We rent picking machines to strawberry growers and have two farms signed for next season. We need a self-propelled strawberry harvesting robot on which two packers ride and pack, and the first two machines must be working in polytunnels by spring.

1. It straddles three raised beds and picks the four bed walls that face the two furrows between them. Beds stand 700 mm apart, centre to centre, and are 370 mm wide at fruit height. Beds and plants reach 500 mm above the furrow floor.
2. Ripe berries up to 50 g and 45 mm across arrive unbruised, with a short stem. Stems are cut between 400 and 500 mm above the furrow floor.
3. With fruit within reach, it picks at least 8,000 berries an hour.
4. It carries two seated packers of 100 kg each and eight flats of 500 x 390 mm, 150 kg in all. A packer may lean on the work surface with 500 N.
5. It moves at 0.4 m/s or more on soft soil and 10 % slopes, where one wheel track may lie 100 mm above the other.
6. It fits a tunnel door 2.7 m wide and 2.7 m high and a trailer bed 6.2 m long, and turns within a 16 m circle.
7. Empty mass is at most 2,000 kg.
8. It works an eight-hour shift without a refill or recharge.
9. It stands mud, dust and hosing down. Whatever touches fruit is safe for food.
10. Either packer, or anyone beside the machine, can stop everything that moves.
11. A farm mechanic changes a damaged picking tool in the field with hand tools in ten minutes.
12. We expect six machines a year, at a build cost below 150,000 euros each.

# The design

**What the beds leave free**

With beds at 700 mm, the inner furrows lie 350 mm either side of the middle and are 330 mm wide at fruit height. The wheels go outside the outer beds, whose far walls stand at 885 mm. I set the track at 2,200 mm. An ordinary axle with inboard motors would run through the plants, so each wheel hangs on a single-sided leg with its drive largely inside the rim. With the wheels straight, the innermost low part is then the row guard at 930 mm, 45 mm from the fruit.

Everything over the beds must clear 500 mm, also where one wheel track lies 100 mm lower and takes these parts down by 90 mm. The lowest points are the kingpins' feet at 633 mm, which leaves 43 mm for flattened tyres and soft soil. Legs 40 mm shorter would leave only 3 mm. The steering bolts go in from below: from above, their ends would hang 21 mm lower than the feet.

**How many arms, and what kind**

The slowest pick is a low stem on an outer bed: 633 mm up, 416 mm across, and back again. At 500 mm/s that takes 2 x (633 + 416) / 500 = 4.2 s. Opening and shutting the basket adds 0.6 s, the cut 0.2 s, and I allow 0.6 s for ramps, so 5.6 s. Twelve arms would give only 7,700 an hour. Fourteen give 9,000.

Bought six-axis arms would be flexible, but I reckon at least 10,000 euros for one that can be hosed down. Fourteen would eat nearly the whole cost aim. A berry on a bed wall needs only two motions, across and down, so each arm is a carriage on a cross guide with a vertical mast. I leave out a slide along the row: the vehicle creeps and stops instead. That saves fourteen axes, but an arm can take only what stands opposite it.

There are seven stations, 205 mm apart, each with a left and a right arm on one shared pair of guides. Heads face the middle and the outer bed by turns. Their masts work at 281 and 419 mm from the middle, within 480 mm of travel.

The guides are drawn aluminium tubes, 30 x 50 x 3 mm. With 130 N at the middle of 1,446 mm between bolts, one sags 0.9 mm. Recirculating ball guides would run truer but dislike mud and need flat seats on a welded frame. I use dry acetal sliders: two steer on one guide, and the third floats sideways on the other, so the guides needn't be parallel.

Both motions use the same 24 V, 100 W servo with an 8:1 head and a dry rack. Its 0.32 N m gives 0.32 x 8 x 0.9 / 0.0159 = 145 N. A 13 kg carriage at 5 m/s² needs 65 N and about 25 N for friction. The lift holds roughly 3 kg, or 30 N, and has a spring brake for when power fails.

**Cutting without touching the fruit**

Fingers would bruise berries, and suction cups pull in leaves. I scoop the berry with a soft rubber lip, let a funnel lead its stem to two slanted blades, and catch it in a basket. A 35 mm stroke sweeps the whole funnel. The floor is two geared flaps with 55 mm between their hubs, so a 45 mm berry drops through.

That makes 84 baskets a year. A mould would add hundreds of euros to each, so baskets, flaps and blade carriers are printed in PA12. Baskets and flaps are sealed with food-contact epoxy. The head comes off after two screws and one plug.

**Getting the berries to the packers**

One belt runs low between the arms and climbs 615 mm to the tables. A smooth belt would have to stay near 20°, which makes the machine 1.2 m longer: 6.6 m, too long for the trailer. A cleated belt climbs at 50°. The opening flaps pass 58 mm above it.

The packers sit on a deck at the front. Three-millimetre cheeks carry deck and seats back to the frame. Two shelves take two flats side by side, two high. The tables are stainless sheet on cantilevered arms, which leaves room below for knees and for a crate hung under the arms.

The deck lies 670 mm up, and farm machines should have at most 300 mm between steps. So each side has a handrail and a lower step of grating, 300 mm below the deck and in line with the tyre to clear the plants. The step needn't fold: its front edge is 1,183 mm ahead of the axle and 340 mm up, and clears a trailer's ramp of 15° by 39 mm.

**Wheels, ground and power**

Loaded and with full tanks, I count about 2,250 kg, or 22 kN. Soft soil at 15 % and a 10 % slope ask for 5.5 kN. On two driven wheels of 495 mm radius that is 1,360 N m each, and a 32 cm³ motor with 30:1 gearing gives 1,200 N m at 100 bar and 1,450 only as a peak. So all four are driven and need 680 N m each.

A rigid frame would lift a wheel on uneven tracks. The far axle therefore rocks on a pin by 3.07° either way until it meets the engine rails. Over 2,200 mm that is 118 mm.

The far wheels steer through about 40°. Rolling, both tyres scrub at about 0.07 m from their middles and need 2 x 0.7 x 5.5 kN x 0.07 m = 540 N m; the cylinder gives 1,200 N m. With brakes set they drag at about 0.2 m from the kingpins and need about 1,500 N m, so it steers only while moving.

The main beams are 60 x 140 x 5 mm tube in S355. With 11 kN spread over the 3.59 m wheelbase, each sees 4.9 kN m and about 81 MPa before bumps. Frame parts are sawn tube and laser-cut plate, welded: no dies or moulds, and changes after the first season are cheap. Large sheets keep sharp cut edges unless someone breaks them, so their drawings call for 0.5 mm off every edge before painting.

In work, arms, belt and lamps draw about 90 A at 24 V, which is 17 kWh a shift before a wheel turns. Batteries for that and the driving would take about a tenth of the cost aim. I take a 21 kW diesel with hydraulic pumps and an alternator. Two batteries supply the arms' peaks. The exhaust leaves at the end away from the packers, but the tunnel's ends must stay open. That alone doesn't keep their air safe. So a sensor for CO and NO2 stands on each table post and cuts the fuel through the safety relay. The packers' faces are about half a metre higher, so its readings are to be compared with the air up there. The engine must also get a particulate filter, which the model doesn't have: whether one burns itself clean at this light load has to be worked out first, since that settles its kind and size.

**Leads, assembly and service**

Each arm has two conduit loops, one from the housing to the mast's top and one to a plug on the frame. Wheel hoses cross the outer beds above the plants and drop beside the tyres. The steered legs' slack slides through eyes under the outriggers.

The frame is welded first. One jig spanning the bay then drills both guide ledges, so welding distortion doesn't shift the guides' screws. Axle, wheels and power unit follow, then the conveyor, built on a bench and shimmed in. Each station goes in from above as a finished unit on four bolts.

**Check against the brief**

Safe air for the packers is missed until the engine has its particulate filter, and that holds up the machine's release.

- Beds: met by calculation, with the lowest part over them at 633 mm on level ground, and at 633 - 90 = 543 mm where one wheel track sinks 100 mm. Whether the 43 mm left are enough for flattened tyres and soft soil is to be measured under load. If a fourth bed follows at the same spacing, the tyre passes only 9 mm from its fruit; whether one does is still to be asked of the farms.
- Fruit: met for reach, with cuts possible down to 378 mm. Telling ripe berries by the heads' cameras, bruising and stem cutting are to be tested.
- Rate: 9,000 an hour by calculation at a standstill, if the two arms of a station take turns over the belt, and without the time for finding a berry and for moving on; 8,000 an hour leave 0.7 s a pick for both. Since arms can't move along the row, the real figure depends on how fruit is spread: to be tested.
- Loads: the cheeks see about 52 MPa, the table arms under 80 MPa and the shelf legs 13 MPa. A packer on a lower step's outer edge, 450 mm out from the deck, bends the deck's front rim with at most 150 MPa. All are S235, which yields at 235 MPa, so they hold at rest; shocks and fatigue at the welds are still to be worked out. To be tested: deck, steps, handrails, seats and tables are to be proof-loaded.
- Speed and ground: met by calculation, with 0.5 m/s for the 0.4 asked, 680 of 1,200 N m, and 118 mm for the 100 asked.
- Size: met, at 2.41 m wide and 2.43 m high with masts up, for a door of 2.7 m each way, and 5.46 m long, for a bed of 6.2 m. The turning circle is 13 to 14 m of the 16 m by geometry.
- Mass: budgeted at 1,800 kg, to be weighed.
- Shift: about 20 L of diesel from a 40 L tank, to be tested.
- Food and water: the stainless tables, the sealed baskets and flaps and their rubber linings suit by their materials; the makers' declarations for food contact are still to be obtained. The belt is ordered in food grade. The machine's paint has no food approval, so the belt's skirts and the conveyor frame they are welded to are bare stainless steel, like the tables. Mud, dust and hosing down are to be tested.
- Stopping: met by the circuit; stopping distances are to be tested. Buttons at both seats and both flanks cut arms, belt and fuel and set the wheel brakes through relay contacts, without software.
- Tool change: two screws and a plug, to be timed.
- Cost: not costed, so all parts and labour must be priced against the 150,000 euros. Two-motion arms, printed heads, one servo size and frame parts without dies serve it.
- Two machines by spring: not shown. That needs the filter's choice, the suppliers' delivery times and a build plan.

Weak spots remain. The rocking axle has 0.6 mm of end play, while its welded hangers may scatter by nearly 1 mm, so that gap must be checked on each frame. It must also be made wider and filled with shims, which the model doesn't have yet. At full lock and full rock, a tyre comes within an estimated 30 mm of the body, which must be worked out exactly before release. The arm board's bridge transistors may reach 138 °C of their 150 °C; its crystal track is 21 mm long, its shunts are read through the ground plane, and its through-hole pins lack thermal spokes. It must be laid out again before it is ordered, with more copper to cool the transistors, the crystal beside its chip, separate sense tracks for the shunts, and spokes.

design.py (build123d, millimetres) builds the pieces and their assembly, and ends with product, the parts list, where each made piece names the folder of its shop programs. Its other words: bodies: what moves as one, the first standing still; joins: how the copies of a body hold; joints: a tree, each at 0 in the pose drawn; stops: copies that meet at the end of a range; loops: pins that close a linkage; couples: gears, screws, belts and cables; rolls: how it runs on the floor; cables: drawn only; order: each copy with the way it comes from, and how far; show: about six seconds of the product at work; along: threaded on before the wire is fixed; carries: the load of its use; yearly: how many are made in a year; spec: the ratings, loads, sizes and flows of such a product; drives: what moves each axis; tools: tool points with their payload. Part 1 of 6:

FILE: design.py
"""Strawberry harvester with fourteen picking arms, a cleated belt and two packing seats.

x runs across the rows, y from the deck's front edge toward the hood, z up. Heights are counted from a level 40 above
the furrow floor, and STAND then sets the whole machine on the floor.
"""

from itertools import pairwise
from math import acos, cos, degrees, hypot, radians, sin, tan

from build123d import *


X, Y, Z = Vector(1, 0, 0), Vector(0, 1, 0), Vector(0, 0, 1)
SIDES = (-1, 1)
CUT = Mode.SUBTRACT

# ---- Screws: ISO metric pitch and ISO 273 medium clearance holes
PITCH = {3: 0.5, 4: 0.7, 5: 0.8, 6: 1, 8: 1.25, 10: 1.5, 12: 1.75, 16: 2, 20: 2.5}
CLEAR = {3: 3.4, 4: 4.5, 5: 5.5, 6: 6.6, 8: 9, 10: 11, 12: 13.5, 16: 17.5}
CLOSE_5 = 5.1  # jig-drilled, where an M5 screw also locates
KEY_HOLE = {4: 8, 6: 11.5}  # lets a cap screw's head through the near wall of a tube
PRESS, SLIP, RUN = 0.05, 0.02, 0.08  # fits, on the diameter
CLINCH_HOLE = 6.4  # for an M5 self-clinching nut
PILOT = {2.2: 1.7, 2.9: 2.2, 3.5: 2.7}  # for thread-forming screws in PA12

# ---- Hollow sections: width, height, wall, corner radius
BEAM = (60, 140, 5, 10)
AXLE = (120, 160, 8, 16)
ROCKER = (120, 120, 8, 16)
RIM = (35, 35, 2.5, 5)
SHELF_LEG = (30, 30, 2, 4)
TABLE_POST = (60, 100, 4, 8)
TABLE_ARM = (40, 40, 5, 7.5)
GUIDE = (30, 50, 3, 3.5)  # drawn precision tube, as is the mast: each lot is gauged after anodising, and the bearings are finished to it
MAST = (30, 30, 2, 2.5)

# ---- Frame
HALF = 755  # outer face of the side beams
INNER = HALF - BEAM[0]
BEAM_X = HALF - BEAM[0] / 2
FRAME_Z = 925
UNDER_Z = FRAME_Z - BEAM[1]
BEAM_Z = FRAME_Z - BEAM[1] / 2
BOX_Y, BOX_END, BOX_LOW = 1050, 1800, 735  # the cross box behind the deck
BOX_SLOT, BOX_SLOT_Y = 125, 1165  # the conveyor rises through this
PLATE, THICK_PLATE = 3, 6
BOX_Z = FRAME_Z + PLATE
BEAM_CAP = 10
BEAM_Y, BEAM_END, STRIP_Y = BOX_Y + BEAM_CAP, 4290, BOX_Y + 13
HOOD_Y, HOOD_END = 3560, 4960
RAIL_X = 250  # engine rails
STRIP_Z, STRIP_HIGH, STRIP_JOINT, STRIP_HOOK = 790, 78, 2700, 100
STRIP_SCREWS = (1130, 1880, 2630, 2770, 3490, 4210)
STRIP_HOLE = 6  # ISO 273 coarse for M5 once it is powder coated
LAMP_Y, LAMP_LONG = 2700, 1200
LAMP_SCREWS = (-LAMP_LONG / 2 + 12, LAMP_LONG / 2 - 12)
LAMP_SLOT = 8  # overall, in each foot along the bar: it takes up the bar's length tolerance

# ---- Deck
DECK_Z, DECK_HALF, DECK_DEEP = 630, 705, 1110
STEP_HALF, STEP_DEEP = 1000, 360
TUBE = RIM[0]
RIM_Z, RIM_X = DECK_Z - TUBE / 2, DECK_HALF + TUBE / 2
LOW_STEP, STEP_HANGER, TREAD_WIDE = 300, (8, 30), STEP_HALF - DECK_HALF - 2 * TUBE  # below the deck; hanger: plate, depth under the tread's top
HANDRAIL, HANDRAIL_X = (30, 3, 170, 850), 775  # tube, wall, width, height; its inner leg
MESH, MESH_BAR, MESH_HIGH = (38, 33.5), 3, 25
SLOPE_Y, SLOPE_LEAN, BEARER_Z = 345, 30, 868
SLOPE_TOP = SLOPE_Y + (BEARER_Z - DECK_Z) * tan(radians(SLOPE_LEAN))
CHEEK_X = DECK_HALF + TUBE + PLATE / 2
GUARD_SCREWS = ((470, 665), (690, 660), (960, 810))  # y, z
WINDOW = (214, 84)  # in the kick plate
TREADLE_X, TREADLE_Y, TREADLE_BOLTS = 430, 30, (55, 223)

# ---- Seats
SEAT_X, SEAT_Y, SEAT_PLATE = 688, 710, (350, 340, 5)
SEAT_Z = BEARER_Z + SEAT_PLATE[2]
SEAT_BOLTS = [(x, y) for x in (-155, 155) for y in (-145, 145)]
SEAT_SET = {-1: (0, -1, 10), 1: (55, 8, 42)}  # each packer's setting: slid back, tilted back, backrest raised
PAN = [(-235, 212), (108, 212), (182, 440)]  # the steel pan under cushion and backrest
PAN_RISE = Vector(PAN[2][0] - PAN[1][0], 0, PAN[2][1] - PAN[1][1]).normalized()
SEAT_PIVOT, SEAT_STOP, SEAT_CHEEK, PIPING = (158, 0, 80), (113, 0, 127), 105, 6

# ---- Wheels: 8.3-24 tyres, six M18 studs on 205 round a 161 pilot
WHEEL_R, TRACK_HALF, LUGS = 495, 1100, 21
GROUND_Z = -40  # the furrow floor
STAND = Pos(0, 0, -GROUND_Z)
WHEEL_Z = GROUND_Z + WHEEL_R
NEAR_Y, FAR_Y = 1210, 4800
STUD_CIRCLE, HUB_PILOT, HUB_FACE, DISC = 205, 161, 110, 6  # the hub's face from the leg
AXLE_HALF, LEG_IN = 975, 95  # each leg stands so far inside its rim, and the wheel drive with it, clear of the outer bed's fruit
LEG_X, LEG_PLATE, LEG_HALF, LEG_LOW, LEG_HIGH = AXLE_HALF + LEG_IN, 15, 140, 143, 150  # so high that all over the beds clears the plants on a tilt
LEG_WEB, LEG_TOP, LEG_DEEP = 8, 20, 215
LEG_TOP_Z = WHEEL_Z + LEG_HIGH + LEG_TOP
MOTOR_PILOT, PORT_BLOCK, PORTS_Z = 180, (24, 60, 90), (30, 8, -12, -30)  # two working ports, brake and speed sensor
MOTOR_BOLTS = [(110 * cos(radians(a)), 110 * sin(radians(a))) for a in range(45, 360, 90)]
ROW_GUARD, SKID_SCREWS, ROW_SENSOR = 10, (-50, 50), (-LEG_IN - 5, -380)
ROW_SCREWS = (-22, 22)

# ---- Rocking axle and steering
ROCK_Z, ROCK_PIN, ROCK_BUSH, ROCK_BOSS = 710, 30, (36, 30), (50, 140)
KING_X, KING_PIN, KING_BUSH, KING_BOSS = 915, 70, (80, 45), (100, 160)
BUSH_FLANGE, PIVOT_PLAY = 5, 0.15  # 0.1 of it is left once the bushes are pressed into their bosses, which are line-bored after welding
KING_LONG = KING_BOSS[1] + 2 * BUSH_FLANGE + 0.3
KING_FOOT, LUG, HANGER = (110, 12), 12, 15  # the foot takes a 6 mm fillet under the plate
KING_CAP, KING_SCREWS = 92, (-20, 20)
HANGER_Y = ROCK_BOSS[1] / 2 + BUSH_FLANGE + 0.3
ROCK_LONG = 2 * (HANGER_Y + HANGER)
ROCK_RANGE = 3.07  # the axle then lies on an engine rail
PIN_CAP, PIN_THREAD = (66, 8), 26
TIE_ARM, RAM_ARM, RAM_X = (-27, -172), 156, 380  # Ackermann arm and cylinder arm, from the kingpin
LINK_PIN, LINK_BALL, LINK_EYE = 25, (35.5, 20), (64, 18)  # ISO 12240 spherical eyes, size 25: diameter, width
LINK_SPACER, LINK_WASHER = (40, 12), 3
LINK_Z, LINK_HIGH = LINK_SPACER[1] + LINK_BALL[1] / 2, LINK_SPACER[1] + LINK_BALL[1]
LINK_RELIEF, LINK_THREAD, LINK_HEAD = (16, 4.5), (20, 30), (32, 10)  # diameter or width across flats, length
TIE, TIE_THREAD, TIE_END, ROD_END = (38, 8), (24, 2, 45), 62, 94  # tube and wall; M24 x 2; from the eye to the tube's end and to the shank's
TIE_HALF = KING_X + TIE_ARM[0] - TIE_END
STEER_RANGE = (-42.7, 37)  # the right leg as the inner and as the outer one of a turn: both locks are alike
RAM_BARREL, RAM_BORE, RAM_ROD, RAM_LONG, RAM_FLOOR, PISTON = 50, 40, 20, 320, 60, 30
RAM_OPEN, RAM_SHUT = (hypot(KING_X - RAM_X - RAM_ARM * sin(radians(lock)), RAM_ARM * (1 - cos(radians(lock)))) for lock in STEER_RANGE)  # its 200 stroke ends at both locks
RAM_PORTS = (RAM_FLOOR, RAM_LONG - 30)

# ---- Tables, shelves and what stands on them
TABLE_X, TABLE_Y, TABLE_Z, TABLE = 240, 190, 1325, (250, 860, 45)
TABLE_SHEET = 1.5
POST_X, POST_Y, POST_CAP, GUSSET = 141, 1106, 4, (150, 120)
GAS_SENSOR, GAS_SCREWS = (-12, 34, 70, 40), (-40, 40)  # from and to across the vehicle, length, height
ARM_X, ARM_Y = 136.5, 330
ARM_Z = TABLE_Z - TABLE_SHEET - TABLE_ARM[1] / 2
RIB, RIBS_Y, ARM_SCREW = (10, 30), (420, 880), 40
RIB_X, RIB_END = ARM_X + TABLE_ARM[0] / 2, TABLE_X + TABLE[0] / 2 - TABLE_SHEET
RIB_Z = TABLE_Z - TABLE_SHEET - RIB[1] / 2
PANEL_HOLE, LEVER_HOLE = 22.3, 12.2  # IEC 60947 pilot devices
BUTTONS = {"Start button": (152, 235), "Belt button": (202, 235), "Stop button": (252, 235), "Key switch": (312, 235)}
LEVERS = ((150, 298), (243, 298), (319, 298))
LEFT_STOP, FLANK_STOP = (-240, 980), (690, 1230)
CRATE, CRATE_Y, CRATE_Z = (300, 400, 150), 350, 1116
CRADLE_Y, CRADLE_LONG, TONGUE = 385, 270, (40, 10, 40)  # tongue: width, front lip, back stop
SHELF, SHELF_X, SHELF_Y, SHELF_Z = (790, 590, 30), 530, 1495, 1165
SHELF_LEGS = [(x, y) for x in (165, BEAM_X) for y in (1230, 1760)]
FLAT = (390, 500, 84)

# ---- Conveyor
BELT_WIDE, BELT, DRUM_R, CROWN = 200, 4, 40, 0.5
CLEAT, CLEATS = (145, 25, 5), 44
INCLINE = 50
HEAD_DRUM, KNEE_DRUM, TAIL_DRUM = (290, 1351), (1250, 1351), (3420, 736)  # y, z
FOOT_DRUM = (KNEE_DRUM[0] + (KNEE_DRUM[1] - TAIL_DRUM[1]) / tan(radians(INCLINE)), TAIL_DRUM[1])
IDLERS = (KNEE_DRUM, FOOT_DRUM, TAIL_DRUM)
ROLLER_R, ROLLER_WIDE, ROLLER_PLAY, ROLLER_AXLE, ROLLER_HEAD, ROLLER_THREAD = 60, 24, 0.5, 20, (30, 3), 18  # in the belt's two hollow bends
ROLLER_OFF = DRUM_R + BELT + ROLLER_R
ROLLER_BACK = ROLLER_OFF * tan(radians(INCLINE / 2))
ROLLERS = ((KNEE_DRUM[0] - ROLLER_BACK, KNEE_DRUM[1] - ROLLER_OFF), (FOOT_DRUM[0] + ROLLER_BACK, FOOT_DRUM[1] + ROLLER_OFF))
SIDE_IN, SIDE, SIDE_JOINT = 104, 4, 1900
SIDE_OUT = SIDE_IN + SIDE
BED_LONG, SHIM = 600, (24, 3)
SKIRT_X, SKIRT_GAP, SKIRT_HIGH, SKIRT_END, SKIRT_STAY = CLEAT[0] / 2 + 2.5, 2, 38, TAIL_DRUM[0] - 50, (130, 640)  # stay: start up the climb, length
SKIRT_OFF = DRUM_R + BELT + SKIRT_GAP
DRUM_SHAFT, DRUM_FLATS, DRUM_END = 20, 14, SIDE_IN + 12.5  # the drum motor's dead shaft
KEEPER, KEEPER_SCREWS = (52, 32), (-18, 18)
DRUM_BEARING, SHAFT_THREAD = (20, 42, 12), 20  # 6004
DRUM_SEAT, SHAFT_SEAT = DRUM_BEARING[1] - 0.01, DRUM_BEARING[0] + 0.01  # K7 and k5
IDLER_BORE, IDLER_SHAFT = 36, 24
NECK_BOLTS = [(POST_Y + y, 1290) for y in (-22, 22)]
TAIL_BOLT, BOLT_SLOT = (3525, 800), 6  # the slots take up this much either way
TAKE_UP, TAKE_UP_BLOCK, TAKE_UP_SCREW = (15, 55), 20, 100  # in to lace the belt, and out by 1.6 % of the centres
TAKE_UP_SLIDE, TAKE_UP_Y = (30, 18), TAIL_DRUM[0] - 42

# ---- Arm bay
STATION_PITCH, STATIONS = 205, 7
STATION_Y = [2090 + STATION_PITCH * k for k in range(STATIONS)]
POST, POST_SHEET, POST_WINDOW = (370, 400), 4, (190, 230)
POSTS_Y = [STATION_Y[0] + STATION_PITCH * (2 * k - 0.5) for k in range(4)]
LEDGE, LEDGE_Z = (BEAM[0] - POST_SHEET, 10), 1250
LEDGE_Y, LEDGE_END = POSTS_Y[0] - POST[0] / 2, STATION_Y[-1] + 120
LOOP_X, LOOP_ARM, LOOP_THREAD = 455, (25, 8), (16, 1.5)  # the fixed end of a carriage's cable loop
BUS_END_Y = LEDGE_Y + 60
GUIDE_Y, GUIDE_HALF, GUIDE_BOLT = 58, 748, 723
GUIDE_Z = LEDGE_Z + GUIDE[1] / 2

# ---- One arm: x outward from its mast, the drives under the housing
TRAVEL, STROKE, TOP_LOW = 480, 660, 1590
FURROW_X, BED_HALF = 350, 185  # beds at a pitch of 700, their width at the height of the fruit
POSES = [  # side, station, mast from the middle, mast top, lean of its cable loop
    (-1, 0, 377, 1805, 90), (-1, 1, 215, 2240, 0), (-1, 2, 170, 2210, 0), (-1, 3, 360, 1600, 60),
    (-1, 4, 300, 1650, 0), (-1, 5, 145, 2200, 0), (-1, 6, 470, 1600, -40),
    (1, 0, 5, 2205, 30), (1, 1, 198, 2220, -40), (1, 2, 377, 1595, 70), (1, 3, 440, 1730, 10),
    (1, 4, 470, 1610, 60), (1, 5, 357, 1630, 70), (1, 6, 285, 1620, 10),
]
PINION_TRAVEL = 100  # 20 teeth of 5 mm pitch
PINION_R, RACK, RACK_THREAD = 15.9, (12, 10.4), 7  # rack: face, back to pitch line; its tooth roots lie at 8.4
SERVO_FLANGE, SERVO_FOOT, SERVO_PILOT, SERVO_REACH, SERVO_SHAFT = 60, 8.5, 50, 39, 12
PINION_HUB, PINION_SCREW_Z = 24, RACK[0] - SERVO_REACH  # the set screw stands halfway along the hub
SERVO_BOLTS = [(35 * cos(radians(a)), 35 * sin(radians(a))) for a in range(45, 360, 90)]
SLIDE_PLAY, RELIEF, RELIEF_IN, MESH_PLAY = 0.15, 7, 1.5, 0.4
SLIDER_LONG, SLIDER_IN, SLIDER_OUT, SLIDER_UP, SLIDER_DOWN, SLIDER_GAP = 28, 22, 28, 31, 36, 32
SLIDERS_X, SLIDER_SCREWS, SLIDER_CORNER = (-55, 189), [(x, 21.5) for x in (-8, 8)], 2  # two sliders on the rack's guide steer the carriage ...
FLOAT_X, FLOAT_PLAY, FLOAT_CORNER = sum(SLIDERS_X) / 2, 1.5, 4  # ... and a third, free sideways on the other guide, only carries it
SLIDERS = [*[(x, -1) for x in SLIDERS_X], (FLOAT_X, 1)]  # x, side
CARRIAGE, CARRIAGE_X, CARRIAGE_HALF = 8, (-73, 213), GUIDE_Y + SLIDER_OUT
CARRIAGE_Z = GUIDE_Z + SLIDER_UP + CARRIAGE  # its top face
TRAVEL_SERVO = (165, -GUIDE_Y + GUIDE[0] / 2 + RACK[1] + PINION_R + MESH_PLAY)
TRAVEL_RACK_X, TRAVEL_RACK_LONG, TRAVEL_RACK_SCREWS = 108, 560, (35, 285, 535)
TRAVEL_RACK_Y = -GUIDE_Y + GUIDE[0] / 2
BUFFER, STOP_BLOCK, STOP_SCREWS = (9, 12), (40, 12, 16), (20, 32)  # end on, a buffer takes a carriage's 1.6 J in 4 mm
STOP_X = SLIDER_LONG / 2 + BUFFER[1] - FLOAT_X  # on each guide, for the opposite arm's third slider
GUARD_TOP_SCREWS = [(TRAVEL_SERVO[0] + x, 19.5) for x in (-13, 13)]
TRAVEL_SWITCH, LIFT_SWITCH_Z = (165, GUIDE_Y), 1362
TOWER, TOWER_WALL, TOWER_Y = (76, 190), 12, (-42, 78)
TOWER_SCREWS = ((-22, 64), (4, 64))  # from the carriage plate below, and from the housing above
TOWER_Z = CARRIAGE_Z + TOWER[1]
LIFT_SERVO = (MAST[1] / 2 + RACK[1] + PINION_R + MESH_PLAY, 1420)  # y, z
MAST_HOLE, MAST_HOLE_Y = 50, 4.5  # 1.8 clear of the rack's tooth tips
BUSH, BUSH_Y, BUSH_SCREWS, BUSH_CORNER = (62, 16), (-30, 36), ((-23, -22), (23, 26)), 6
RACK_WAY = (RACK[0] / 2 + 1, MAST[1] / 2 + RACK[1] + 4.5, 3)  # half width, end, corner
COVER, COVER_GAP, COVER_STEP, COVER_LOW = 1.5, 0.5, 88, 1480
COVER_HALF = CARRIAGE_HALF + COVER_GAP + COVER
LID_SEAL, BREATHER = (7, 2), (68, -45)  # seal: width, thickness
COVER_X = (CARRIAGE_X[0] - COVER_GAP - COVER, CARRIAGE_X[1] + COVER_GAP + COVER)
TOP_GLAND, END_GLAND, GLAND_D, CONDUIT = (116, -55), (-64, 1440), 20, 14
BOARD, BOARD_X, BOARD_LIFT = (72, 130, 1.6), 82, 5
BOARD_PLUGS = {"supply": (26, -38), "bus": (15, -58), "head": (-10, -55), "travel": (26, -12), "lift": (26, 18), "travel switch": (24, 44), "lift switch": (-8, 56)}
BOARD_HOLES = [(x, y) for x in (-31, 31) for y in (-60, 60)]
SUPPLY_PEGS = [(BOARD_PLUGS["supply"][0] + x, BOARD_PLUGS["supply"][1] - 3.2) for x in (-6.2, 6.2)]  # of a Molex Mega-Fit header
MAST_LONG, COLLAR, CAP_FIN = 1220, (42, 8), (135, 7.5)
CAP_BARB = (0.4, 1.5, -16)  # clicks into the conduit's corrugation: grip, lead-in, z
LOW_COLLAR = CARRIAGE_Z - CARRIAGE - BUSH[1] - (TOP_LOW + STROKE - MAST_LONG) - COLLAR[1]
TOP_COLLAR = TOWER_Z + BUSH[1] - (TOP_LOW - MAST_LONG)
CAP_SCREW = TOP_COLLAR + COLLAR[1] + 4
LIFT_RACK_Z, LIFT_RACK_LONG, LIFT_RACK_SCREWS = LOW_COLLAR + COLLAR[1] + 1, 820, (30, 410, 790)

# ---- Picking head: z from the mast's lower end, the basket toward -x; at every second station it is fitted facing the outer bed
BRACKET, BRACKET_X, BRACKET_HALF, BRACKET_CORNER = 8, (-50, 62), 28, 8
SPIGOT, SPIGOT_SCREW, LEAD_BORE, PLUG_THREAD = (25.6, 26, 2), 15, 11, (12, 10)  # M12 x 1
CAMERA, CAMERA_SCREWS, SONAR = Pos(-70, 0, 34) * Rot(0, 40, 0), ((-10, -10), (10, 10)), (46, -10)  # the camera looks ahead over the funnel
HOLDER, HOLDER_FOOT, HOLDER_SCREWS = 6, 5, ((-35, -21.5), (-35, 21.5))
NECK_SCREWS = ((7, -20), (7, 20))
BRACKET_HOLES = {12.2: [SONAR], 3.9: NECK_SCREWS}
NOSE, ROOF_Z, ROOF, MOUTH = -96, -38, 3, 70  # nothing stands ahead of the roof's nose, so the blades reach the bed's wall
BASKET_X, BASKET_HALF, END_WALL, THIN_WALL = (-72, 4), 40.5, 6, 2.5
PAD, LIP, LIP_X, LIP_SLOPE, RAMP_X = 3, (28, 50), NOSE + 10, 45, NOSE + 17  # the soft lip reaches under the berry; the hard ramp stays behind it
LIP_PLACE = Pos(LIP_X, 0, ROOF_Z - ROOF - MOUTH) * Rot(0, LIP_SLOPE, 0)
FLAP_Y, FLAP_Z, FLAP_RANGE, FLAP_PIN, FLAP_FLAT = 33, -122, 70, 6, 2.3  # 55 between the hubs passes a berry of 50 g, 47 across
FLAP_HUB, FLAP_SHEET, FLAP_DEEP, FLAP_BEND = 5.2, 2, 38, 25
FLAP_BUSH = (8, 12, 1, 7)  # outside, flange, flange's thickness, length
FLAP_X = (BASKET_X[0] + END_WALL + FLAP_BUSH[2] + 0.3, BASKET_X[1] - END_WALL - FLAP_BUSH[2] - 0.3)
MODULE, TEETH, GEAR_WIDE, BACKLASH = 1.5, 44, 12, 0.15
GEAR_X, GEAR_TURN, GEAR_BORE = BASKET_X[1] + 0.5, 90 / TEETH, (FLAP_PIN, FLAP_FLAT + SLIP)  # it slides on: the flat carries the torque, and the case shuts the gear in
FLAP_AXLE, AXLE_PLAY = (FLAP_PIN - 0.04, GEAR_X + GEAR_WIDE / 2 - BASKET_X[0]), 0.4
CASE_X, CASE_R, CASE_LID, CASE_SCREWS = 20, 38, 3, (-30, 30)
GEARMOTOR_SCREWS = (-8.5, 8.5)
FUNNEL_HALF, FUNNEL_ANGLE = 16.5, 35  # at the nose; each blade lies at this angle, so the moving one hooks the stem inward
BLADE, BLADE_HOLES, BLADE_BEVEL = (30, 16, 0.8), ((15, 11), (24, 11)), 20  # along its edge from the tip, and back from the edge
BLADE_Z, BLADE_GAP, CUT_STROKE = -32, 0.4, 35  # the stroke sweeps the whole funnel and laps the fixed edge by 1.8
FIXED_BLADE = Pos(NOSE + 1, -FUNNEL_HALF, BLADE_Z + BLADE[2]) * Rot(0, 0, FUNNEL_ANGLE) * Rot(180, 0, 0)  # its edge 0.6 behind the funnel's wall
MOVING_BLADE = Pos(NOSE + 1, FUNNEL_HALF - 0.2, BLADE_Z + BLADE[2] + BLADE_GAP) * Rot(0, 0, FUNNEL_ANGLE)
GUIDE_PIN, PIN_AT, PIN_HALF, PIN_LUGS = (5, 110), (-54, 74, ROOF_Z + 6), 5.5, ((-38, -28), (65, 74))  # the pin runs toward -y
CARRIER_Y, CARRIER_PLAY = (8, 64), 0.3  # guided over 56, twice as far as the blade stands off the pin
CUTTER, CUTTER_Y, CUTTER_Z, CUTTER_PIN, CUTTER_SCREWS, CUTTER_WALL = (21, 80, 16), 8, -18, 50, (-58, -36), 4  # the rod pulls right over the pin

# ---- Hood
FLOOR = 6  # a full diameter of thread for its M6 screws
FLOOR_Z = FRAME_Z + FLOOR
HOOD_Z, HOOD_ROOF, HOOD_SHOULDER, HOOD_SEAM, HOOD_FALL, HOOD = 1712, 650, 1595, 1360, 3, 2
HOOD_SCREWS = (3680, 4260, 4840)
PANEL_FOOT, BACK_SCREWS = 18, (-600, -330, 330, 600)
VENT, VENT_PITCH, PORT = (190, 11), 18, (220, 1340)  # slot; filling port: diameter, z
INTAKE, DUCT = (-490, 3935), (231, 561, 98)  # middle of the floor's slots; inside the duct: half width, height, length
HATCH, HATCH_LAP = (3740, 4230, 980, 1330), 20  # from and to in y and in z, in the left side
HATCH_SCREWS = [(y, z) for y in (HATCH[0] - HATCH_LAP / 2, HATCH[1] + HATCH_LAP / 2) for z in (HATCH[2] + 40, HATCH[3] - 40)]
PIPE, PIPE_BEND, PIPE_START, PIPE_Z, PIPE_END, PIPE_NOTCH = (40, 1.5), 80, (-175, 4550, 1435), 1570, (5070, 1690), 64  # tail pipe: tube and wall; its end's y and z
ENGINE_Y, CRANK_Z, MOUNT, MOUNT_PAD = 4400, 1130, (50, 40), (60, 10)
MOUNT_Z = FLOOR_Z + MOUNT_PAD[1]
MOUNTS = [(side * RAIL_X, ENGINE_Y + y) for side in SIDES for y in (-190, 190)]
PUMP_Y, PUMP_PILOT, PUMP_BOLTS = ENGINE_Y - 300, 82.55, (-53.2, 53.2)  # SAE A two-bolt flange
COOLER_Y, COOLER_BOLTS, FAN_Z = 4830, (-305, 305), CRANK_Z + 140
TANK, TANK_SHEET, TANK_X, TANK_Y = (320, 500, 270), 3, 530, 4570
TANK_BOLTS = [(x, y) for x in (-120, 120) for y in (-272, 272)]
FILLER, FILLER_THREAD, FILLER_RELIEF = (60, 48, 30), (2, 20), (57, 4)  # M60 x 2
FILLER_Y, FILTER_BACK, FILTER_BOSS, FILTER_THREAD = 190, 120, (50, 16), (36, 2)  # M36 x 2
FILTER_HEAD, DIP_TUBE, RETURN_TUBE = (60, 40), 22, (32, 160)
BATTERY, BATTERY_X, BATTERY_Y = (175, 278, 190), (405, 580), 4000
BATTERY_POLE, BATTERY_PAD = (55, 110, 18), 4  # x, y, size; a 6 mm sponge strip as the strap squeezes it
BATTERY_BOLTS = (BATTERY_X[0] - 112, BATTERY_X[1] + 112)
VALVE, VALVE_AT, VALVE_BOLTS = (160, 120, 110), (410, 3730), (-95, 95)
VALVES_X = (-57, -19, 19, 57)
CABINET, CABINET_AT, CABINET_SHEET = (500, 160, 600), (-300, 1345), 2
CABINET_ENTRY, CABINET_RIM, GASKET = (-205, 195, -128, -28, 10), 20, 2  # from and to in x and in depth, corner; 3 mm of foam as the door squeezes it
MOUNTING_PLATE, ISOLATOR_AT = 8, (FLANK_STOP[0], 1380)
CABINET_SCREWS = [(x, z) for x in (-215, 215) for z in (-265, 265)]
CABINET_UNITS = {  # x, z, width, depth, height
    "Vehicle controller": (-95, 15, 200, 45, 150), "Safety relay": (85, 25, 67, 110, 100), "Contactor": (165, 25, 70, 80, 90), "Fuse block": (-60, -155, 260, 50, 60),
    "Main fuse": (150, -155, 70, 80, 70), "Belt driver": (25, 200, 90, 40, 80), "Start relays": (160, 200, 100, 60, 80),
}
CONTROLLER, RELAY, CONTACTOR, FUSES, MAIN_FUSE, BELT_DRIVER, START_RELAYS = CABINET_UNITS
LOW_ROW, RISER_DEPTH, MAIN_CABLE = (FUSES, MAIN_FUSE), 110, 15  # leads to the upper rows rise in front of the lower one
LEADS = {  # through the cabinet's floor: the unit that each enters, its place along that unit, its diameter
    **{("arm", side, k): (FUSES, side * (14 * k + 10), 10) for side in SIDES for k in range(STATIONS)}, **{("lamp", side): (FUSES, side * 107, 5) for side in SIDES},
    "minus": (FUSES, 122, MAIN_CABLE), "plus": (MAIN_FUSE, 0, MAIN_CABLE), "belt": (BELT_DRIVER, 0, 5), "starter": (START_RELAYS, 25, 7),
    "left stop": (RELAY, -27, 6), **{("flank stop", side): (RELAY, 4.5 * side - 13.5, 6) for side in SIDES}, "panel stop": (RELAY, 0, 6), "dump valve": (RELAY, 9, 5), "fuel": (RELAY, 18, 5),
    **{("bus", side): (CONTROLLER, 5 * side - 80, 5) for side in SIDES}, "engine": (CONTROLLER, -60, 7), "valves": (CONTROLLER, -40, 7), "foot switch": (CONTROLLER, -20, 5),
    "panel": (CONTROLLER, 0, 9), "treadle": (CONTROLLER, 20, 5), "pump": (CONTROLLER, 35, 7), **{("leg", k): (CONTROLLER, 10 * k + 50, 5) for k in range(4)}, "ram": (CONTROLLER, 90, 5),
}
EYE, HOSE_Z, HOSE_EYES = 38, 797, (1900, 2580, 3260)
FAR_EYE = (440, BEAM_END - BEAM[0] / 2, UNDER_Z - EYE)  # under each outrigger
HARNESS_HOLE, HARNESS_AT, HOSE_HOLE = 60, (INNER - EYE, 985), (0, 3720, 110)
UNIT_SCREWS = [(x, z + end * (high / 2 + 8)) for x, z, _, _, high in CABINET_UNITS.values() for end in SIDES]
RIM_HALF = (CABINET[0] / 2 + CABINET_RIM, CABINET[2] / 2 + CABINET_RIM)
DOOR_SCREWS = [(side * (RIM_HALF[0] - 10), z) for side in SIDES for z in (-280, 0, 280)] + [(0, end * (RIM_HALF[1] - 10)) for end in SIDES]
PANEL_SCREWS = [(side * (HALF - PANEL_FOOT), y) for side in SIDES for y in HOOD_SCREWS] + [(x, HOOD_END - PANEL_FOOT) for x in BACK_SCREWS]
TANK_SCREWS = [(side * TANK_X + x, TANK_Y + y) for side in SIDES for x, y in TANK_BOLTS]
FOOT_SCREWS = [(x, COOLER_Y) for x in COOLER_BOLTS] + [(VALVE_AT[0] + x, VALVE_AT[1]) for x in VALVE_BOLTS]


# ================================================================ Features that many pieces use


def block(x0, x1, y0, y1, z0, z1, mode=Mode.ADD):
    with Locations((x0, y0, z0)):
        Box(x1 - x0, y1 - y0, z1 - z0, align=Align.MIN, mode=mode)


def rods(d, starts, way, length, mode=Mode.ADD):
    with Locations(*[Plane(start, z_dir=way) for start in starts]):
        Cylinder(d / 2, length, align=(Align.CENTER, Align.CENTER, Align.MIN), mode=mode)


def holes(d, starts, way, depth):
    rods(d, starts, way, depth, CUT)


def blind_threads(d, starts, way, depth):
    """Tapped holes whose core hole goes three pitches deeper."""
    holes(d, starts, way, depth)
    holes(d - PITCH[d], starts, way, depth + 3 * PITCH[d])


def outline(plane, corners):
    """A sketch through corners (u, v), rounded where a radius follows."""
    with BuildSketch(plane) as sketch:
        with BuildLine():
            Polyline(*[corner[:2] for corner in corners], close=True)
        make_face()
        for u, v, *radius in corners:
            if radius:
                fillet(sketch.vertices().sort_by_distance((u, v, 0))[0], radius[0])
    return sketch.sketch


def rectangle(plane, u0, u1, v0, v1, radius):
    return outline(plane, [(u0, v0, radius), (u1, v0, radius), (u1, v1, radius), (u0, v1, radius)])


def layer(corners, plane, start, end, mode=Mode.ADD):
    """An outline on a plane, extruded between two distances from it."""
    extrude(outline(plane.offset(start), corners), end - start, dir=plane.z_dir, mode=mode)


def slab(plane, u0, u1, v0, v1, radius, start, end, mode=Mode.ADD):
    extrude(rectangle(plane.offset(start), u0, u1, v0, v1, radius), end - start, dir=plane.z_dir, mode=mode)


def mirrored(half):
    """Corners of an outline that is symmetric about u = 0, from those of its +u half."""
    return [*half, *[(-u, *rest) for u, *rest in reversed(half)]]


def fold(path, sheet, plane, start, end, radius=None):
    """Sheet folded along a path that follows its right-hand face; the inner radius is one thickness unless named."""
    points, radius = [Vector(*p) for p in path], radius or sheet
    lefts = [Z.cross((b - a).normalized()) for a, b in pairwise(points)]
    right, left = [path[0]], [tuple(points[0] + lefts[0] * sheet)[:2]]
    for point, (a, b) in zip(points[1:], pairwise(lefts)):
        outer = a.cross(b).Z > 0
        right.append((point.X, point.Y, radius + sheet * outer))
        left.append((*tuple(point + (a + b) * (sheet / (1 + a.dot(b))))[:2], radius + sheet * (not outer)))
    layer([*right, path[-1], tuple(points[-1] + lefts[-1] * sheet)[:2], *reversed(left)], plane, start, end)


def tray(wide, long, deep, sheet):
    """A sheet with its top at z = 0 and four edges folded down."""
    x, y, bend = wide / 2, long / 2, 2 * sheet
    fold([(x, -deep), (x, 0), (-x, 0), (-x, -deep)], sheet, Plane.XZ, -y + bend + 0.5, y - bend - 0.5)
    fold([(y, -deep), (y, 0), (-y, 0), (-y, -deep)], sheet, Plane.YZ, -x + bend + 0.5, x - bend - 0.5)


def tube(section, way, start, end):
    """A hollow section along an axis: its height stands upright, or lies along y in an upright tube."""
    wide, high, wall, corner = section
    plane = Plane.XY if way == Z else Plane((0, 0, 0), x_dir=Z.cross(way), z_dir=way)
    slab(plane, -wide / 2, wide / 2, -high / 2, high / 2, corner, start, end)
    slab(plane, wall - wide / 2, wide / 2 - wall, wall - high / 2, high / 2 - wall, corner - wall, start, end, CUT)


def mitre(point, inward):
    split(bisect_by=Plane(point, z_dir=inward), keep=Keep.TOP)


def turned(profile, mode=Mode.ADD):
    """A profile (radius, z) revolved about z."""
    revolve(outline(Plane.XZ, profile), Axis.Z, mode=mode)


def wheel_shape(profile, mode=Mode.ADD):
    """A profile (x, radius) revolved about x."""
    revolve(outline(Plane.XY, profile), Axis.X, mode=mode)


def sleeve(bore, outside, start, end, lead=0.5):
    """A ring along z with a lead-in on all four edges."""
    a, b = bore / 2, outside / 2
    turned([(a, start + lead), (a + lead, start), (b - lead, start), (b, start + lead), (b, end - lead), (b - lead, end), (a + lead, end), (a, end - lead)])


def hexagon(across, start, end):
    with BuildSketch(Plane.XY.offset(start)) as sketch:
        RegularPolygon(across / 2, 6, major_radius=False)
    extrude(sketch.sketch, end - start)


def d_shape(plane, d, flat, start, end, turn=0, mode=Mode.ADD):
    """A round with one flat toward +v."""
    with BuildSketch(plane.offset(start)) as sketch:
        Circle(d / 2)
        with Locations(Rot(0, 0, turn) * Pos(0, flat + d / 2)):
            Rectangle(d, d, mode=CUT)
    extrude(sketch.sketch, end - start, mode=mode)


def made_tube(section, way, length):
    with BuildPart() as piece:
        tube(section, way, 0, length)
    return piece.part


def made_plate(corners, plane, thickness):
    with BuildPart() as piece:
        layer(corners, plane, -thickness / 2, thickness / 2)
    return piece.part


def polar(radius, angle):
    return radius * cos(radians(angle)), radius * sin(radians(angle))


# ================================================================ Frame


def make_side_beam():
    """The left one is the right one rolled over, so its holes lie at mid height."""
    with BuildPart() as beam:
        tube(BEAM, Y, 0, BEAM_END - BEAM_Y)
        holes(5, [(BEAM[0] / 2, y - BEAM_Y, 0) for y in STRIP_SCREWS], -X, BEAM[2])
        holes(5, [(-BEAM[0] / 2, LAMP_Y + y - BEAM_Y, 0) for y in LAMP_SCREWS], X, BEAM[2])
        holes(8, [(BEAM[0] / 2 - PANEL_FOOT, y - BEAM_Y, -BEAM[1] / 2) for y in HOOD_SCREWS if y < BEAM_END], Z, BEAM[1])  # clear the hood's screws, and drain
    return beam.part


def make_beam_cap():
    wide, high, _, corner = BEAM
    return made_plate(mirrored([(wide / 2, -high / 2, corner), (wide / 2, high / 2, corner)]), Plane.XZ, BEAM_CAP)


def make_cross_member():
    return made_tube(BEAM, X, 2 * INNER)


def make_engine_rail():
    return made_tube(BEAM, Y, HOOD_END - HOOD_Y - BEAM[0])


def make_outrigger():
    return made_tube(BEAM, X, INNER - RAIL_X - BEAM[0] / 2)


def make_pivot_member():
    return made_tube(BEAM, X, 2 * RAIL_X - BEAM[0])


def make_pivot_hanger():
    top = FRAME_Z - 30 - ROCK_Z
    with BuildPart() as hanger:
        layer(mirrored([(38, -40, 25), (150, UNDER_Z - ROCK_Z + 15, 20), (150, top, 10)]), Plane.XZ, -HANGER / 2, HANGER / 2)
        holes(ROCK_PIN + 0.5, [(0, -HANGER / 2, 0)], Y, HANGER)
    return hanger.part


def make_axle_tube():
    return made_tube(AXLE, X, 2 * AXLE_HALF)


def make_axle_cap():
    """Shuts the axle tube and stiffens the leg's top."""
    return made_plate(mirrored([(LEG_HALF - 10, 0), (AXLE[0] / 2 + 8, AXLE[1] - 2, 20)]), Plane.YZ, LEG_WEB)


def make_cross_box():
    deep, low = BOX_END - BOX_Y, BOX_LOW - BOX_Z
    with BuildPart() as box:
        fold([(deep, 0), (0, 0), (0, low), (DECK_DEEP - BOX_Y, low)], PLATE, Plane.YZ, -INNER, INNER)
        slab(Plane.XY, 12 - HALF, HALF - 12, 20, deep, 4, -PLATE, 0)  # laps the side beams
        slab(Plane.XY, -BOX_SLOT, BOX_SLOT, BOX_SLOT_Y - BOX_Y, deep + 20, 10, -PLATE, 0, CUT)
    return box.part


def make_box_rib():
    """Carries the cross box's free edge under the inner shelf leg."""
    return made_tube(RIM, X, INNER - BOX_SLOT - 10)


def make_cable_eye():
    with BuildPart() as eye:
        layer([(EYE, -EYE), (EYE, EYE), (-EYE, EYE, EYE - 2), (-EYE, -EYE, EYE - 2)], Plane.XZ, -PLATE, 0)
        holes(HARNESS_HOLE, [(0, 0, 0)], Y, PLATE)
    return eye.part


def make_kick_plate():
    wide, high = WINDOW
    with BuildPart() as plate:
        block(-DECK_HALF, DECK_HALF, 0, PLATE, -TUBE, BOX_LOW + 15 - DECK_Z)
        slab(Plane.XZ, -wide / 2, wide / 2, 10, 10 + high, 3, -PLATE, 0, CUT)
    return plate.part


def make_bay_post():
    """A channel, web outward; its flanges carry the ledge and its web rises past the guides' ends."""
    half, high = POST[0] / 2, POST[1]
    seat = LEDGE_Z - LEDGE[1] - FRAME_Z
    with BuildPart() as post:
        fold([(-BEAM[0], -half), (0, -half), (0, half), (-BEAM[0], half)], POST_SHEET, Plane.XY, 0, seat)
        slab(Plane.YZ, 16 - half, half - 16, seat - 20, high, 8, -POST_SHEET, 0)
        slab(Plane.YZ, -POST_WINDOW[0] / 2, POST_WINDOW[0] / 2, 50, 50 + POST_WINDOW[1], 20, -POST_SHEET, 0, CUT)
    return post.part


def make_ledge(side):
    """The guides are screwed onto it, in holes drilled after welding; a buffer in its edge ends each carriage's travel."""
    wide, thick = LEDGE
    with BuildPart() as ledge:
        block(-wide / 2, wide / 2, 0, LEDGE_END - LEDGE_Y, -thick / 2, thick / 2)
        holes(6, [(side * (GUIDE_BOLT - INNER - wide / 2), y + s * GUIDE_Y - LEDGE_Y, thick / 2) for y in STATION_Y for s in SIDES], -Z, thick)
        blind_threads(4, [(-side * wide / 2, y - side * GUIDE_Y - LEDGE_Y, 0) for y in STATION_Y], X * side, 9)
        holes(12, [(0, BUS_END_Y - LEDGE_Y, thick / 2)], -Z, thick)
    return ledge.part


def make_left_ledge():
    return make_ledge(-1)


def make_right_ledge():
    return make_ledge(1)


def make_loop_arm():
    wide, thick = LOOP_ARM
    with BuildPart() as arm:
        layer([(-16, -wide / 2, 6), (INNER - LOOP_X, -wide / 2), (INNER - LOOP_X, wide / 2), (-16, wide / 2, 6)], Plane.XY, -thick, 0)
        holes(LOOP_THREAD[0], [(0, 0, 0)], -Z, thick)
    return arm.part


def make_flank_strip(start, end, hook):
    top, y, low = STRIP_HIGH, end - start, -hook
    end_corners = [(y - 190, 0, 90), (y - 60, low, 8), (y, low, 8)] if hook else [(y, 0)]
    with BuildPart() as strip:
        layer([(0, 0), *end_corners, (y, top), (0, top)], Plane.YZ, -HOOD / 2, HOOD / 2)
        holes(STRIP_HOLE, [(-HOOD / 2, s - start, BEAM_Z - STRIP_Z) for s in STRIP_SCREWS if start < s < end], X, HOOD)
    return strip.part


def make_near_strip():
    return make_flank_strip(STRIP_Y, STRIP_JOINT - 1, 0)


def make_far_strip():
    return make_flank_strip(STRIP_JOINT, BEAM_END, STRIP_HOOK)


# ================================================================ Deck


def make_front_rim():
    with BuildPart() as rim:
        tube(RIM, X, -STEP_HALF, STEP_HALF)
        for side in SIDES:
            mitre((side * (STEP_HALF - TUBE / 2), 0, 0), (-side, -1, 0))
    return rim.part


def make_step_side():
    half = STEP_DEEP / 2
    with BuildPart() as rim:
        tube(RIM, Y, -half, half)
        for end in SIDES:
            mitre((0, end * (half - TUBE / 2), 0), (1, -end, 0))
    return rim.part


def make_step_back():
    long = STEP_HALF - DECK_HALF - TUBE
    with BuildPart() as rim:
        tube(RIM, X, 0, long)
        mitre((long - TUBE / 2, 0, 0), (-1, 1, 0))
    return rim.part


def make_deck_rail():
    return made_tube(RIM, Y, DECK_DEEP + PLATE)


def make_back_rim():
    return made_tube(RIM, X, 2 * DECK_HALF)


def make_deck_hanger():
    return made_tube(RIM, Z, UNDER_Z - DECK_Z)


def make_slope():
    """Built upright on its front face's lower edge; it leans back onto the seat bearer."""
    long, lean, bisect = (BEARER_Z - DECK_Z) / cos(radians(SLOPE_LEAN)), radians(SLOPE_LEAN), radians(45 - SLOPE_LEAN / 2)
    with BuildPart() as slope:
        tube(RIM, Z, 0, long)
        mitre((0, -TUBE / 2, 0), (0, -sin(lean), cos(lean)))
        mitre((0, -TUBE / 2, long), (0, -sin(bisect), -cos(bisect)))
    return slope.part


def make_seat_bearer():
    bisect = radians(45 - SLOPE_LEAN / 2)
    with BuildPart() as bearer:
        tube(RIM, Y, 0, BOX_Y - SLOPE_TOP)
        mitre((0, 0, TUBE / 2), (0, cos(bisect), sin(bisect)))
    return bearer.part


def make_cheek():
    """The web that carries deck and seat: it runs on under the side beam to the axle tube."""
    low, axle, top = DECK_Z - 20, NEAR_Y - AXLE[0] / 2, BEARER_Z - 10
    with BuildPart() as cheek:
        layer([(STEP_DEEP + 8, low), (axle, low), (axle, UNDER_Z), (BOX_Y, UNDER_Z), (BOX_Y, top), (SLOPE_TOP + 5, top), (STEP_DEEP + 8, DECK_Z + 20)], Plane.YZ, -PLATE / 2, PLATE / 2)
        holes(CLINCH_HOLE, [(-PLATE / 2, y, z) for y, z in GUARD_SCREWS], X, PLATE)
    return cheek.part


def make_wheel_guard():
    """The white crescent that sweeps from the step up to the flank strip."""
    tip, foot, top = (STEP_DEEP + 4, DECK_Z - 28), (720, DECK_Z - 28), STRIP_Z + STRIP_HIGH - 8
    with BuildPart() as guard:
        with BuildSketch(Plane.YZ):
            with BuildLine():
                Polyline((tip[0], DECK_Z - 12), tip, foot)
                RadiusArc(foot, (BOX_Y - 4, STRIP_Z), 480)
                Line((BOX_Y - 4, STRIP_Z), (BOX_Y - 4, top))
                RadiusArc((BOX_Y - 4, top), (tip[0], DECK_Z - 12), -900)
            make_face()
            with Locations(*GUARD_SCREWS):
                Circle(CLEAR[5] / 2, mode=CUT)
        extrude(amount=HOOD / 2, both=True)
    return guard.part


def make_grating(wide, deep):
    across, along = round(wide / MESH[0]), round(deep / MESH[1])
    step_x, step_y = (wide - MESH_BAR) / across, (deep - MESH_BAR) / along
    opening = Wire.make_rect(step_x - MESH_BAR, step_y - MESH_BAR)
    openings = [place * opening for place in GridLocations(step_x, step_y, across, along).local_locations]
    with BuildPart() as grating:
        extrude(Face(Wire.make_rect(wide, deep), openings), MESH_HIGH, dir=-Z, clean=False)
    return grating.part


def make_deck_grating():
    return make_grating(2 * DECK_HALF, DECK_DEEP - TUBE)


def make_step_grating():
    return make_grating(TREAD_WIDE, STEP_DEEP - 2 * TUBE)


def make_step_hanger():
    """Carries one end of the lower step's tread under the deck's edge, in line with the tyre."""
    (thick, deep), rise = STEP_HANGER, LOW_STEP - TUBE
    return made_plate([(0, -deep), (TREAD_WIDE, -deep, 10), (TREAD_WIDE, 0, 5), (TUBE, 0, 25), (TUBE, rise), (0, rise)], Plane.XZ, thick)


def make_handrail():
    """Stands on the step's back edge."""
    d, wall, wide, high = HANDRAIL
    with BuildPart() as rail:
        with BuildLine(Plane.XZ):
            FilletPolyline((0, 0), (0, high), (wide, high), (wide, 0), radius=60)
        with BuildSketch():
            Circle(d / 2)
            Circle(d / 2 - wall, mode=CUT)
        sweep()
    return rail.part


def make_seat_plate():
    long, wide, thick = SEAT_PLATE
    with BuildPart() as plate:
        slab(Plane.XY, -long / 2, long / 2, -wide / 2, wide / 2, 8, 0, thick)
        holes(CLEAR[8], [(x, y, 0) for x, y in SEAT_BOLTS], Z, thick)
    return plate.part


def make_treadle_base():
    with BuildPart() as base:
        slab(Plane.XY, -32, 32, 0, 250, 6, 0, 6)
        for side in SIDES:
            layer([(75, 6), (205, 6), (200, 52, 10), (150, 62, 10), (80, 30, 8)], Plane.YZ, side * 27 - 2, side * 27 + 2)
        rods(14, [(-29, 175, 42)], X, 58)
        rods(46, [(-62, 120, 32)], X, 33)  # angle sensor
        rods(30, [(-25, 120, 30)], X, 50)  # return spring
        block(-28, 28, 8, 16, 6, 26)
        for side in SIDES:
            rods(7, [(side * 15, 28, 6)], Z, 52)
        rods(7, [(-18, 28, 58)], X, 36)
        holes(6, [(0, y, 0) for y in TREADLE_BOLTS], Z, 6)
    return base.part


def make_treadle():
    with BuildPart() as pedal:
        layer([(20, 118), (24, 138), (262, 42), (258, 34), (34, 124), (32, 116)], Plane.YZ, -37, 37)
        for side in SIDES:
            layer([(160, 76), (162, 30, 8), (190, 30, 8), (196, 62)], Plane.YZ, side * 17 - 2, side * 17 + 2)
        holes(14, [(-29, 175, 42)], X, 58)
    return pedal.part


def make_treadle_clamp():
    """Lies under the grating and takes the treadle's bolts."""
    with BuildPart() as clamp:
        slab(Plane.XY, -30, 30, TREADLE_BOLTS[0] - 25, TREADLE_BOLTS[1] + 25, 5, -THICK_PLATE, 0)
        holes(CLEAR[6], [(0, y, 0) for y in TREADLE_BOLTS], -Z, THICK_PLATE)
    return clamp.part


def make_foot_switch():
    with BuildPart() as switch:
        layer([(-32, 0), (32, 0), (32, 26, 4), (-32, 16, 4)], Plane.YZ, -45, 45)
    return switch.part


# ================================================================ Seats, bought: x points to the seat's back


def make_seat_rails():
    with BuildPart() as rails:
        for side in SIDES:
            y = side * SEAT_BOLTS[1][1]
            block(-172, 172, y - 20, y + 20, 0, 22)
            block(-172, 172, y - 16, y + 16, 4, 22, CUT)
        block(140, 172, -125, 125, 0, 4)
        block(-172, -140, -125, 125, 0, 4)
        rods(20, [(x, y, 0) for x, y in SEAT_BOLTS], Z, 12)
        holes(8, [(x, y, 0) for x, y in SEAT_BOLTS], Z, 12)
    return rails.part


def make_seat_lever():
    """Releases the slide."""
    with BuildPart() as lever:
        rods(8, [(-180, -172, 12)], X, 130)
        rods(18, [(-200, -172, 12)], X, 24)
        block(-66, -56, -172, -165, 10, 14)
    return lever.part


def make_seat_rod():
    """Releases the tilt."""
    y = SEAT_CHEEK - 9
    with BuildPart() as rod:
        with BuildLine(Plane.XY.offset(52)):
            FilletPolyline((40, -y), (-100, -y), (-100, y), (40, y), radius=15)
        with BuildSketch(Plane((40, -y, 52), z_dir=X)):
            Circle(4)
        sweep()
        block(30, 46, 4 - SEAT_CHEEK, SEAT_CHEEK - 4, 46, 58)
    return rod.part


def make_seat_stud():
    with BuildPart() as stud:
        rods(18, [(0, 0, 0)], Z, 1.5)
        hexagon(13, 1.5, 7)
    return stud.part


def piping(points):
    """Adds a welt along a seam of the upholstery."""
    with BuildLine() as seam:
        Spline(*points)
    with BuildSketch(Plane(seam.line @ 0, z_dir=seam.line % 0)) as welt:
        Circle(PIPING / 2)
    sweep(welt.sketch, seam.line)

def make_seat_base():
    pivot_x, _, pivot_z = SEAT_PIVOT
    with BuildPart() as base:
        for side in SIDES:
            block(-175, 115, side * 145 - 18, side * 145 + 18, 22, 34)
            layer([(25, 46), (178, 46), (195, 165, 20), (100, 180, 50), (35, 130, 60)], Plane.XZ, side * (SEAT_CHEEK - 2) - 2, side * (SEAT_CHEEK - 2) + 2)
        slab(Plane.XY, -165, 180, -135, 135, 12, 34, 46)
        slab(Plane.XY, -130, 10, -85, 85, 12, 34, 46, CUT)
        rods(12, [(pivot_x, -101, pivot_z)], Y, 202)
    return base.part


def make_seat_column():
    """The spring column with the stud for its weight knob, the swinging link and the steel pan."""
    pivot_x, _, pivot_z = SEAT_PIVOT
    with BuildPart() as column:
        layer([(135, 62), (176, 56), (256, 402), (212, 410)], Plane.XZ, -100, 100)
        layer([(150, 72), (156, 86), (-96, 216), (-106, 204)], Plane.XZ, -70, 70)
        layer([(200, 330), (150, 72), (20, 72, 10), (20, 196, 60), (120, 240)], Plane.XZ, -85, 85)
        fold(PAN, 8, Plane.XZ, -165, 165, 90)
        rods(12, [(234, 0, 400)], Z, 16)
        holes(12, [(pivot_x, -101, pivot_z)], Y, 202)
        block(-300, 60, -200, 200, 220, 300, CUT)
    return column.part


def make_seat_knob():
    with BuildPart() as knob:
        turned([(0, 0), (12, 0), (19, 10, 3), (19, 36, 6), (0, 36)])
    return knob.part


def make_seat_cushion():
    """Its nose falls over the pan's edge; five seams run along its top, and a welt along each side."""
    rows = [(-284, 150, 196, 240), (-272, 188, 186, 268), (-240, 212, 192, 288), (-140, 224, 212, 297), (-40, 218, 214, 284), (35, 196, 214, 264),
            (62, 164, 214, 242)]  # x, half width, bottom, top
    with BuildPart() as cushion:
        for x, half, bottom, top in rows:
            with BuildSketch(Plane.YZ.offset(x)):
                add(outline(Plane.XY, mirrored([(half, bottom, 0.25 * (top - bottom)), (half, top, 0.65 * (top - bottom))])))
        loft()
        for side in SIDES:
            piping([(x, side * (half - 0.19 * (top - bottom)), top - 0.19 * (top - bottom)) for x, half, bottom, top in rows[1:-1]])
        block(PAN[0][0], 80, -165, 165, 170, PAN[0][1] + 8, CUT)
        block(40, 80, -165, 165, 170, PAN[0][1] + 13, CUT)
        block(58, 80, -165, 165, 170, 300, CUT)
        for y in range(-110, 111, 55):
            with BuildSketch(Plane.XZ.offset(y)):
                with BuildLine():
                    Spline(*[(x, top - 5) for x, _, _, top in rows[2:-1]])
                    Polyline((rows[-2][0], rows[-2][3] - 5), (rows[-2][0], 320), (rows[2][0], 320), (rows[2][0], rows[2][3] - 5))
                make_face()
            extrude(amount=2.5, both=True, mode=CUT)
    return cushion.part


def make_seat_back():
    """One padded band: a high back with pleats, curling forward into armrests with two ribs and a welt each."""
    rows = [  # x, y, heading, bottom, top, thickness, lean
        (-32, 246, 90, 376, 412, 26, 0), (-8, 246, 90, 350, 432, 48, 0), (62, 238, 82, 336, 424, 50, 4), (120, 206, 52, 332, 418, 52, 10),
        (146, 162, 22, 336, 478, 58, 15), (158, 112, 7, 340, 514, 64, 17), (162, 0, 0, 340, 522, 66, 17)]
    rows += [(x, -y, -heading, *rest) for x, y, heading, *rest in rows[-2::-1]]
    with BuildPart() as back:
        for x, y, heading, bottom, top, thick, lean in rows:
            outward = Vector(*polar(1, heading))
            with BuildSketch(Plane((x, y, (bottom + top) / 2), x_dir=outward, z_dir=outward.cross(Z))):
                RectangleRounded(thick, top - bottom, 0.4 * thick, rotation=-lean)
        loft()
        for side in SIDES:
            rods(12, [(-2, side * 270, z) for z in (373, 398)], Vector(1, -0.12 * side, -0.1), 84)
            piping([(x, side * y, z) for x, y, z in ((130, 221, 409), (64, 257, 417), (-6, 264, 424), (-27, 261, 394), (-6, 264, 357), (64, 257, 342), (129, 220, 339))])
        holes(10, [(99, y, 345) for y in range(-80, 81, 40)], PAN_RISE, 145)
        holes(12, [(143, -95, 484)], Y, 190)
        add(make_seat_column(), mode=CUT)
    return back.part


# ================================================================ Wheels and legs: x points outward


def make_tyre():
    """8.3-24 with chevron lugs."""
    rows = [(-6, 0, WHEEL_R + 0.1, 11), (28, 32, 494, 11), (64, 58, 489, 12), (96, 74, 480, 14), (106, 78, 452, 17)]  # x, lag, crest radius, half thickness
    with BuildPart() as lug:
        for x, lag, crest, half in rows:
            turn, foot = degrees(lag / WHEEL_R), 452 - max(x - 40, 0) * 0.75
            crest_points = [polar(crest, turn + degrees(s * half / WHEEL_R)) for s in SIDES]
            foot_points = [polar(foot, turn + degrees(s * 1.9 * half / WHEEL_R)) for s in (1, -1)]
            with BuildSketch(Plane.YZ.offset(x)):
                add(outline(Plane.XY, crest_points + foot_points))
        loft(ruled=True)
    other = mirror(lug.part, Plane.YZ)
    with BuildPart() as tyre:
        wheel_shape([(70, 307), (89, 307), (89, 329), (107, 385, 60), (98, 450, 35), (0, 465, 300), (-98, 450, 35), (-107, 385, 60), (-89, 329), (-89, 307),
                     (-70, 307), (-86, 385, 50), (-72, 432, 20), (72, 432, 20), (86, 385, 50)])
        add([Rot(360 / LUGS * k / 2 - 90, 0, 0) * (other if k % 2 else lug.part) for k in range(2 * LUGS)])
    return tyre.part


def make_rim():
    """W7 x 24 with a domed disc."""
    face = LEG_X + HUB_FACE - TRACK_HALF
    half = [(30, 285), (45, 307), (89, 307), (89, 329), (97, 329), (94, 322), (94, 302), (48, 302), (33, 280)]
    with BuildPart() as rim:
        wheel_shape(mirrored(half))
        wheel_shape([(face, HUB_PILOT / 2), (face + DISC, HUB_PILOT / 2), (face + DISC, 165, 200), (62, 262, 60), (33, 283), (24, 283), (57, 258, 54), (face, 164, 194)])
        holes(19, [(face, *polar(STUD_CIRCLE / 2, 60 * k)) for k in range(6)], X, DISC)
    return rim.part
